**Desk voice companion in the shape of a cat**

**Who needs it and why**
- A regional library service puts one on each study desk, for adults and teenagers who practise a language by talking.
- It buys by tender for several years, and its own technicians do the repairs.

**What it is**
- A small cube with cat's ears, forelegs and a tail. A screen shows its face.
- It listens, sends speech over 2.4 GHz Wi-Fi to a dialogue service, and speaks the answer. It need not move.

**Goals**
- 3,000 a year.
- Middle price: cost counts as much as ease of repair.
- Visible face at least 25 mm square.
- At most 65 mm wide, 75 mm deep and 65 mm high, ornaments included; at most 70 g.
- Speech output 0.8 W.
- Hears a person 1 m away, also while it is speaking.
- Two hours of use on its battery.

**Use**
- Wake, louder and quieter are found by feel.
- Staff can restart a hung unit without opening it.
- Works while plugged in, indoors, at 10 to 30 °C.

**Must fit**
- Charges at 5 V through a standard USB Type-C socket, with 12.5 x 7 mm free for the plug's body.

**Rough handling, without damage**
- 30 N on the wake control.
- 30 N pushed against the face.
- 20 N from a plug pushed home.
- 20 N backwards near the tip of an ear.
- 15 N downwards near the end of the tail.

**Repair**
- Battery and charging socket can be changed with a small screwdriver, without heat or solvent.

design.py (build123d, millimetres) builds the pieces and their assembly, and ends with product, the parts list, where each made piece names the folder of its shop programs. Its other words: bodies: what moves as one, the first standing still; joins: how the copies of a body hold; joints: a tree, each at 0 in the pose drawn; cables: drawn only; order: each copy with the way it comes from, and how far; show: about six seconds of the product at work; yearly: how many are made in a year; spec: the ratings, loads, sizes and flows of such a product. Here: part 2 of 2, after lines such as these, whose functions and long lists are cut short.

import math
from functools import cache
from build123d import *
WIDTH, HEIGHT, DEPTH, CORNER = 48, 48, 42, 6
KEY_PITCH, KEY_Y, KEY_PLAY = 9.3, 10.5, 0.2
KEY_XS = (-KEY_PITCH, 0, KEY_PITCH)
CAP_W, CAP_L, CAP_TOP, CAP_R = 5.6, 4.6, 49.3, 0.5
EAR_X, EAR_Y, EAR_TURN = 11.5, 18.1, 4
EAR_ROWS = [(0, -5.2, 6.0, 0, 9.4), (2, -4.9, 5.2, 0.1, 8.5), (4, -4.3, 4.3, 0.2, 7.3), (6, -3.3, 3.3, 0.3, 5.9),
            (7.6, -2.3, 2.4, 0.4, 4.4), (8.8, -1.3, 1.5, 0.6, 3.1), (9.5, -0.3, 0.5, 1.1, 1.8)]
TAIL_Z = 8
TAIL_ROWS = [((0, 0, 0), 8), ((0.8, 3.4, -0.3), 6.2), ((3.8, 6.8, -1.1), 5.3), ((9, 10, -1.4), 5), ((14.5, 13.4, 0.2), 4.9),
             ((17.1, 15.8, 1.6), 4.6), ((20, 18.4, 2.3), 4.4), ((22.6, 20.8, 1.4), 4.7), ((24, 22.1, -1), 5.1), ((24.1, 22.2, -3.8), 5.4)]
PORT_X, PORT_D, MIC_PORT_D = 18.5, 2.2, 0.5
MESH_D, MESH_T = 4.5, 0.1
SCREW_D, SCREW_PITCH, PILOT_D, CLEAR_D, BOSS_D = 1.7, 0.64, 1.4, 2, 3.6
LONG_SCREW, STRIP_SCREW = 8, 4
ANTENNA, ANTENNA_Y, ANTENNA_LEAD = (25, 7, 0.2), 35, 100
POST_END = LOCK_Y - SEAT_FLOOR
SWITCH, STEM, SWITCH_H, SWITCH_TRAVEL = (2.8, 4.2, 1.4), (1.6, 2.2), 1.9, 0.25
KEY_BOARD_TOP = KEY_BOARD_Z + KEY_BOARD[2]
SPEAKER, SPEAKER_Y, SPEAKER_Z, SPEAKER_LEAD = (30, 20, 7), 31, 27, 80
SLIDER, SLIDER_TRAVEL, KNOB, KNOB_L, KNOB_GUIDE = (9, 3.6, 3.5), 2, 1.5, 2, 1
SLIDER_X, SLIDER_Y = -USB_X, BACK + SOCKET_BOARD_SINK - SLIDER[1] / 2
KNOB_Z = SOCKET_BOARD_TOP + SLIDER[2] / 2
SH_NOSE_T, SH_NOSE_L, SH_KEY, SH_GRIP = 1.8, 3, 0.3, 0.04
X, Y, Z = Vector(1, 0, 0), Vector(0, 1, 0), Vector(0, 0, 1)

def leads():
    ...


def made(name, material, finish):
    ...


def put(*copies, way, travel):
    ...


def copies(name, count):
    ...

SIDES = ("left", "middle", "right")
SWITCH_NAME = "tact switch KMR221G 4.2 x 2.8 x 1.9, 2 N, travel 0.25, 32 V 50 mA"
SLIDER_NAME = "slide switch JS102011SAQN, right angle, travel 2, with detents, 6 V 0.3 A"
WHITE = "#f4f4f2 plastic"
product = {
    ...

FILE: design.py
    "yearly": 3000,
    "pieces": {
        **made("Shell", "ABS", WHITE), **made("Front plate", "ABS", WHITE), **made("Key cap", "ABS", WHITE), **made("Carrier", "ABS", WHITE),
        **made("Tail", "ABS", WHITE),
        **made("Main board", "FR4", "green plastic"), **made("Microphone strip", "FR4", "green plastic"),
        **made("Key board", "FR4", "green plastic"), **made("Socket board", "FR4", "green plastic"),
        # The screen gasket and the cell tape have adhesive on both sides, the cushion and the speaker gasket on one; the tape is stretch-release foam
        **made("Screen gasket", "PET", "black plastic"), **made("Screen cushion", "foam", "black rubber"),
        **made("Speaker gasket", "foam", "black rubber"), **made("Cell tape", "foam", "grey rubber"),
        **made("Microphone gasket", "silicone", "black rubber"), **made("Key pad", "silicone", "grey rubber"),
        "Screen": {"bought": "1.54 inch IPS display 240 x 240, ST7789, 3.3 V, 12-way ribbon", "finish": "#050506 plastic", "material": "glass", "grams": 4.5},
        "Cell": {"bought": "lithium polymer cell 603030, pack 32 x 30 x 6, 3.7 V 500 mAh, with protection board and 10k NTC thermistor", "finish": "aluminium", "grams": 10},
        "Speaker": {"bought": f"boxed speaker 30 x 20 x 7, 4 ohm 1.5 W, with {SPEAKER_LEAD} mm lead", "finish": "black plastic", "material": "ABS", "grams": 5},
        "Dust mesh": {"bought": f"self-adhesive acoustic mesh {MESH_D}, open over {PORT_D}", "finish": "black plastic", "material": "PET", "grams": 0.002},
        "Radio module": {"bought": "Wi-Fi module ESP32-S3-WROOM-1U-N16R8 with U.FL jack, 3.3 V", "finish": "steel", "grams": 2},
        "Antenna": {"bought": f"self-adhesive film antenna 2.4 GHz, 25 x 7, with {ANTENNA_LEAD} mm coaxial lead", "finish": "black plastic", "material": "PET", "grams": 0.1},
        "Antenna plug": {"bought": "crimped coaxial plug U.FL, 50 ohm", "finish": "brass", "grams": 0.05},
        # A switch is drawn as its case and its stem, without the dome
        "Tact switch": {"bought": SWITCH_NAME, "finish": "steel", "grams": 0.04},
        "Switch stem": {"bought": SWITCH_NAME, "finish": "black plastic", "grams": 0.01},
        "Power switch": {"bought": SLIDER_NAME, "finish": "steel", "grams": 0.25},
        "Power knob": {"bought": SLIDER_NAME, "finish": "black plastic", "grams": 0.01},
        "USB-C receptacle": {"bought": "USB Type-C receptacle TYPE-C-31-M-12, 16 pins, top mount, 5 V 3 A", "finish": "steel", "grams": 0.6},
        "Screen ribbon socket": {"bought": "FFC connector FH12-12S-0.5SH", "finish": "#d8ccb0 plastic", "grams": 0.2},
        "Microphone ribbon socket": {"bought": "FFC connector FH12-6S-0.5SH", "finish": "#d8ccb0 plastic", "grams": 0.12},
        "Side entry socket": {"bought": "connector JST SM05B-SRSS-TB, 1 A", "finish": "#e6dcc3 plastic", "grams": 0.1},
        "Supply side socket": {"bought": "connector JST SM06B-SRSS-TB, 1 A", "finish": "#e6dcc3 plastic", "grams": 0.12},
        **{f"{name} socket": {"bought": f"connector JST BM0{ways}B-SRSS-TB, 1 A", "finish": "#e6dcc3 plastic", "grams": 0.02 * ways}
           for name, ways in (("Speaker", 2), ("Cell", 3), ("Supply", 6), ("Key lead", 5))},
        **{f"{name} plug": {"bought": f"crimped plug JST SHR-0{ways}V-S, 1 A", "finish": "white plastic", "grams": 0.02 * ways}
           for name, ways in (("Speaker", 2), ("Cell", 3), ("Supply", 6), ("Key lead", 5))},
        "Board screw": {"bought": f"TAPPING {SCREW_D}x{LONG_SCREW}"},
        "Tail screw": {"bought": f"TAPPING {SCREW_D}x{LONG_SCREW}"},
        "Lock screw": {"bought": f"TAPPING {SCREW_D}x{LONG_SCREW}"},
        "Strip screw": {"bought": f"blunt pan-head thread-forming screw PB {SCREW_D} x {STRIP_SCREW}", "finish": "zinc steel", "material": "steel", "grams": 0.14,
                        "threads": [{"male": True, "d": SCREW_D, "pitch": -SCREW_PITCH, "from": [0, 0, 0], "to": [0, 0, -STRIP_SCREW]}]},
    },
    "bodies": {"housing": ["Shell-1"], "power switch": ["Power knob-1"],
               **{f"{side} key": [f"Key cap-{k}", f"Key pad-{k}", f"Switch stem-{k}"] for k, side in enumerate(SIDES, 1)}},
    "joins": [
        ["Speaker-1", "Shell-1", "snap"],
        *[[f"Key pad-{k}", f"Key cap-{k}", "press"] for k in (1, 2, 3)],
        *[[f"Key pad-{k}", f"Switch stem-{k}", "rests"] for k in (1, 2, 3)],
        # These stick by their own adhesive; the cell comes free when its tape is drawn out by the tab
        ["Speaker gasket-1", "Shell-1", "glue"], ["Antenna-1", "Shell-1", "glue"],
        ["Screen gasket-1", "Front plate-1", "glue"], ["Screen-1", "Screen gasket-1", "glue"], ["Screen cushion-1", "Screen-1", "glue"],
        ["Cell tape-1", "Carrier-1", "glue"], ["Cell-1", "Cell tape-1", "glue"],
        *[[copy, "Screen gasket-1", "glue"] for copy in copies("Dust mesh", 2)],
        ["Radio module-1", "Main board-1", "solder"],
        *[[copy, "Main board-1", "solder"] for copy in ("Screen ribbon socket-1", "Microphone ribbon socket-1", "Supply socket-1", "Cell socket-1", "Speaker socket-1", "Key lead socket-1")],
        ["Microphone ribbon socket-2", "Microphone strip-1", "solder"],
        *[[copy, "Key board-1", "solder"] for copy in (*copies("Tact switch", 3), "Side entry socket-1")],
        *[[copy, "Socket board-1", "solder"] for copy in ("USB-C receptacle-1", "Power switch-1", "Supply side socket-1")],
        # The plugs hold by their friction locks, and come out by hand
        ["Supply plug-1", "Supply socket-1", "press"], ["Supply plug-2", "Supply side socket-1", "press"], ["Cell plug-1", "Cell socket-1", "press"],
        ["Speaker plug-1", "Speaker socket-1", "press"], ["Key lead plug-1", "Key lead socket-1", "press"], ["Key lead plug-2", "Side entry socket-1", "press"],
        ["Antenna plug-1", "Radio module-1", "press"],
    ],
    # The switch's dome lifts stem and cap; the range is the stem's, and the cap goes on into its pad as far as CAP_STROKE
    "joints": [*[{"name": f"{side} key", "type": "slide", "on": "housing", "moves": f"{side} key", "at": [x, KEY_Y, KEY_BOARD_TOP + SWITCH[2]],
                  "axis": [0, 0, -1], "range": [0, SWITCH_TRAVEL]} for side, x in zip(SIDES, KEY_XS)],
               {"name": "power switch", "type": "slide", "on": "housing", "moves": "power switch", "at": [SLIDER_X, SLIDER_Y + SLIDER[1] / 2, KNOB_Z],
                "axis": [1, 0, 0], "range": [0, SLIDER_TRAVEL]}],
    # Rails: VBUS, 5 V from the USB-C receptacle through a 1.1 A resettable fuse and the supply lead (5 V, D+, D-, ground, two switch wires);
    #   0.7 A while it charges and speaks, 1.1 A in peaks of milliseconds. It has a clamp of its own; nothing feeds it while USB is away.
    #   VBAT, 3.0 to 4.2 V, from the cell over the cell lead (plus, thermistor, ground); the charger gives it 300 mA.
    #   VSYS, from VBUS through a diode or else from VBAT through a transistor, 0.9 A at most, feeds the amplifier and the converter.
    #   +3V3, 1 A from the step-down converter, feeds the radio module, the screen and the microphones.
    # Power switch: enables the converter, on USB and on the cell, so it also restarts the unit; off, the cell still charges, and loses about 10 uA.
    # Speaker: class D amplifier, held by the firmware to 2.53 V peak, 0.8 W into 4 ohm, over the speaker lead. Antenna: the module's jack, over the coaxial lead.
    # Screen: SPI and the backlight switch, over its 12-way ribbon.
    # Microphones: I2S on the amplifier's clocks, over the 6-way ribbon. Keys and lamp: three inputs and one output, over the key lead. There are no motors.
    # Each ribbon is one flat film, drawn as its conductors side by side
    "cables": leads(),
    "order": [
        {"put": ["Shell-1"]},
        put("Tail-1", way=Y, travel=10),
        put("Tail screw-1", way=-Y, travel=50),
        {"group": "socket board", "steps": [
            {"put": ["Socket board-1"]}, put("USB-C receptacle-1", way=Z, travel=6), put("Power switch-1", "Power knob-1", way=Z, travel=6),
            put("Supply side socket-1", way=-Z, travel=6), put("Supply plug-2", way=-Y, travel=6)]},
        put("@socket board", way=-Y, travel=45),
        # The shell lies on its roof until the key board is in, so that the caps stay in their openings
        {"put": ["Antenna-1"], "path": [[0, 0, -5], [0, -45, 0]]},
        put("Speaker gasket-1", way=-Y, travel=45),
        put("Speaker-1", way=-Y, travel=45),
        *[step for k, side in enumerate(SIDES, 1) for step in (
            {"group": f"{side} cap", "steps": [{"put": [f"Key cap-{k}"]}, put(f"Key pad-{k}", way=-Z, travel=5)]},
            {"put": [f"@{side} cap"], "path": [[0, 0, KEY_BOARD_TOP - CAP_TOP], [0, -20, 0]]})],
        {"group": "key board", "steps": [
            {"put": ["Key board-1"]},
            *[put(f"Tact switch-{k}", f"Switch stem-{k}", way=Z, travel=5) for k in (1, 2, 3)],
            put("Side entry socket-1", way=-Z, travel=5), put("Key lead plug-2", way=Y, travel=6)]},
        put("@key board", way=-Y, travel=30),
        {"group": "face", "steps": [
            {"put": ["Front plate-1"]},
            put("Screen gasket-1", way=Y, travel=20), put(*copies("Dust mesh", 2), way=Y, travel=20),
            put("Screen-1", way=Y, travel=20), put("Screen cushion-1", way=Y, travel=20),
            put(*copies("Microphone gasket", 2), way=Y, travel=20),
            {"group": "microphones", "steps": [
                {"put": ["Microphone strip-1"]}, put("Microphone ribbon socket-2", way=Y, travel=5)]},
            put("@microphones", way=Y, travel=20),
            put(*copies("Strip screw", 2), way=Y, travel=20),
            {"group": "main board", "steps": [
                {"put": ["Main board-1"]}, put("Radio module-1", way=Y, travel=6),
                put("Screen ribbon socket-1", "Microphone ribbon socket-1", "Supply socket-1", "Cell socket-1", "Speaker socket-1", "Key lead socket-1", way=Y, travel=6)]},
            put("@main board", way=Y, travel=20),
            put("Carrier-1", way=Y, travel=20),
            put(*copies("Board screw", 4), way=Y, travel=30),
            # The face lies on its plate beside the shell for the antenna's plug and the cell, then stands before the shell's mouth for the other plugs;
            put("Antenna plug-1", way=Y, travel=30), put("Cell tape-1", way=Y, travel=20), put("Cell-1", way=Y, travel=20),
            {"put": ["Speaker plug-1"], "path": [[0, SH_NOSE_L + 0.1, 0], [-15, 0, 0]]},
            {"put": ["Supply plug-1", "Key lead plug-1"], "path": [[0, SH_NOSE_L + 0.1, 0], [15, 0, 0]]},
            put("Cell plug-1", way=Y, travel=20)]},
        put("@face", way=-Y, travel=POST_END + 1),
        put(*copies("Lock screw", 2), way=Y, travel=15),
    ],
    "show": [
        {"move": {"middle key": SWITCH_TRAVEL}, "seconds": 0.7}, {"light": True, "seconds": 0.8}, {"move": {"middle key": 0}, "seconds": 0.5},
        {"move": {"right key": SWITCH_TRAVEL}, "seconds": 0.5}, {"move": {"right key": 0}, "seconds": 0.5},
        {"move": {"left key": SWITCH_TRAVEL}, "seconds": 0.5}, {"move": {"left key": 0}, "seconds": 0.5},
        {"move": {"middle key": SWITCH_TRAVEL}, "seconds": 0.5}, {"move": {"middle key": 0}, "seconds": 0.5},
        {"move": {"power switch": SLIDER_TRAVEL}, "seconds": 0.6}, {"light": False, "seconds": 0.4},
    ],
    "spec": {"grams": 61, "size": [55, 67, 57], "volts": 5, "watts": 0.8, "run_hours": 2,
             "loads": [{"on": "USB-C receptacle-1", "newtons": 20, "way": [0, -1, 0]}, {"on": "Key cap-2", "newtons": 30, "way": [0, 0, -1]},
                       {"on": "Front plate-1", "newtons": 30, "way": [0, 1, 0]},
                       {"on": "Shell-1", "newtons": 20, "way": [0, 1, 0], "at": [EAR_X, EAR_Y, HEIGHT + EAR_ROWS[-2][0]]},
                       {"on": "Tail-1", "newtons": 15, "way": [0, 0, -1], "at": list(Vector(0, DEPTH, TAIL_Z) + TAIL_ROWS[-2][0])}]},
}
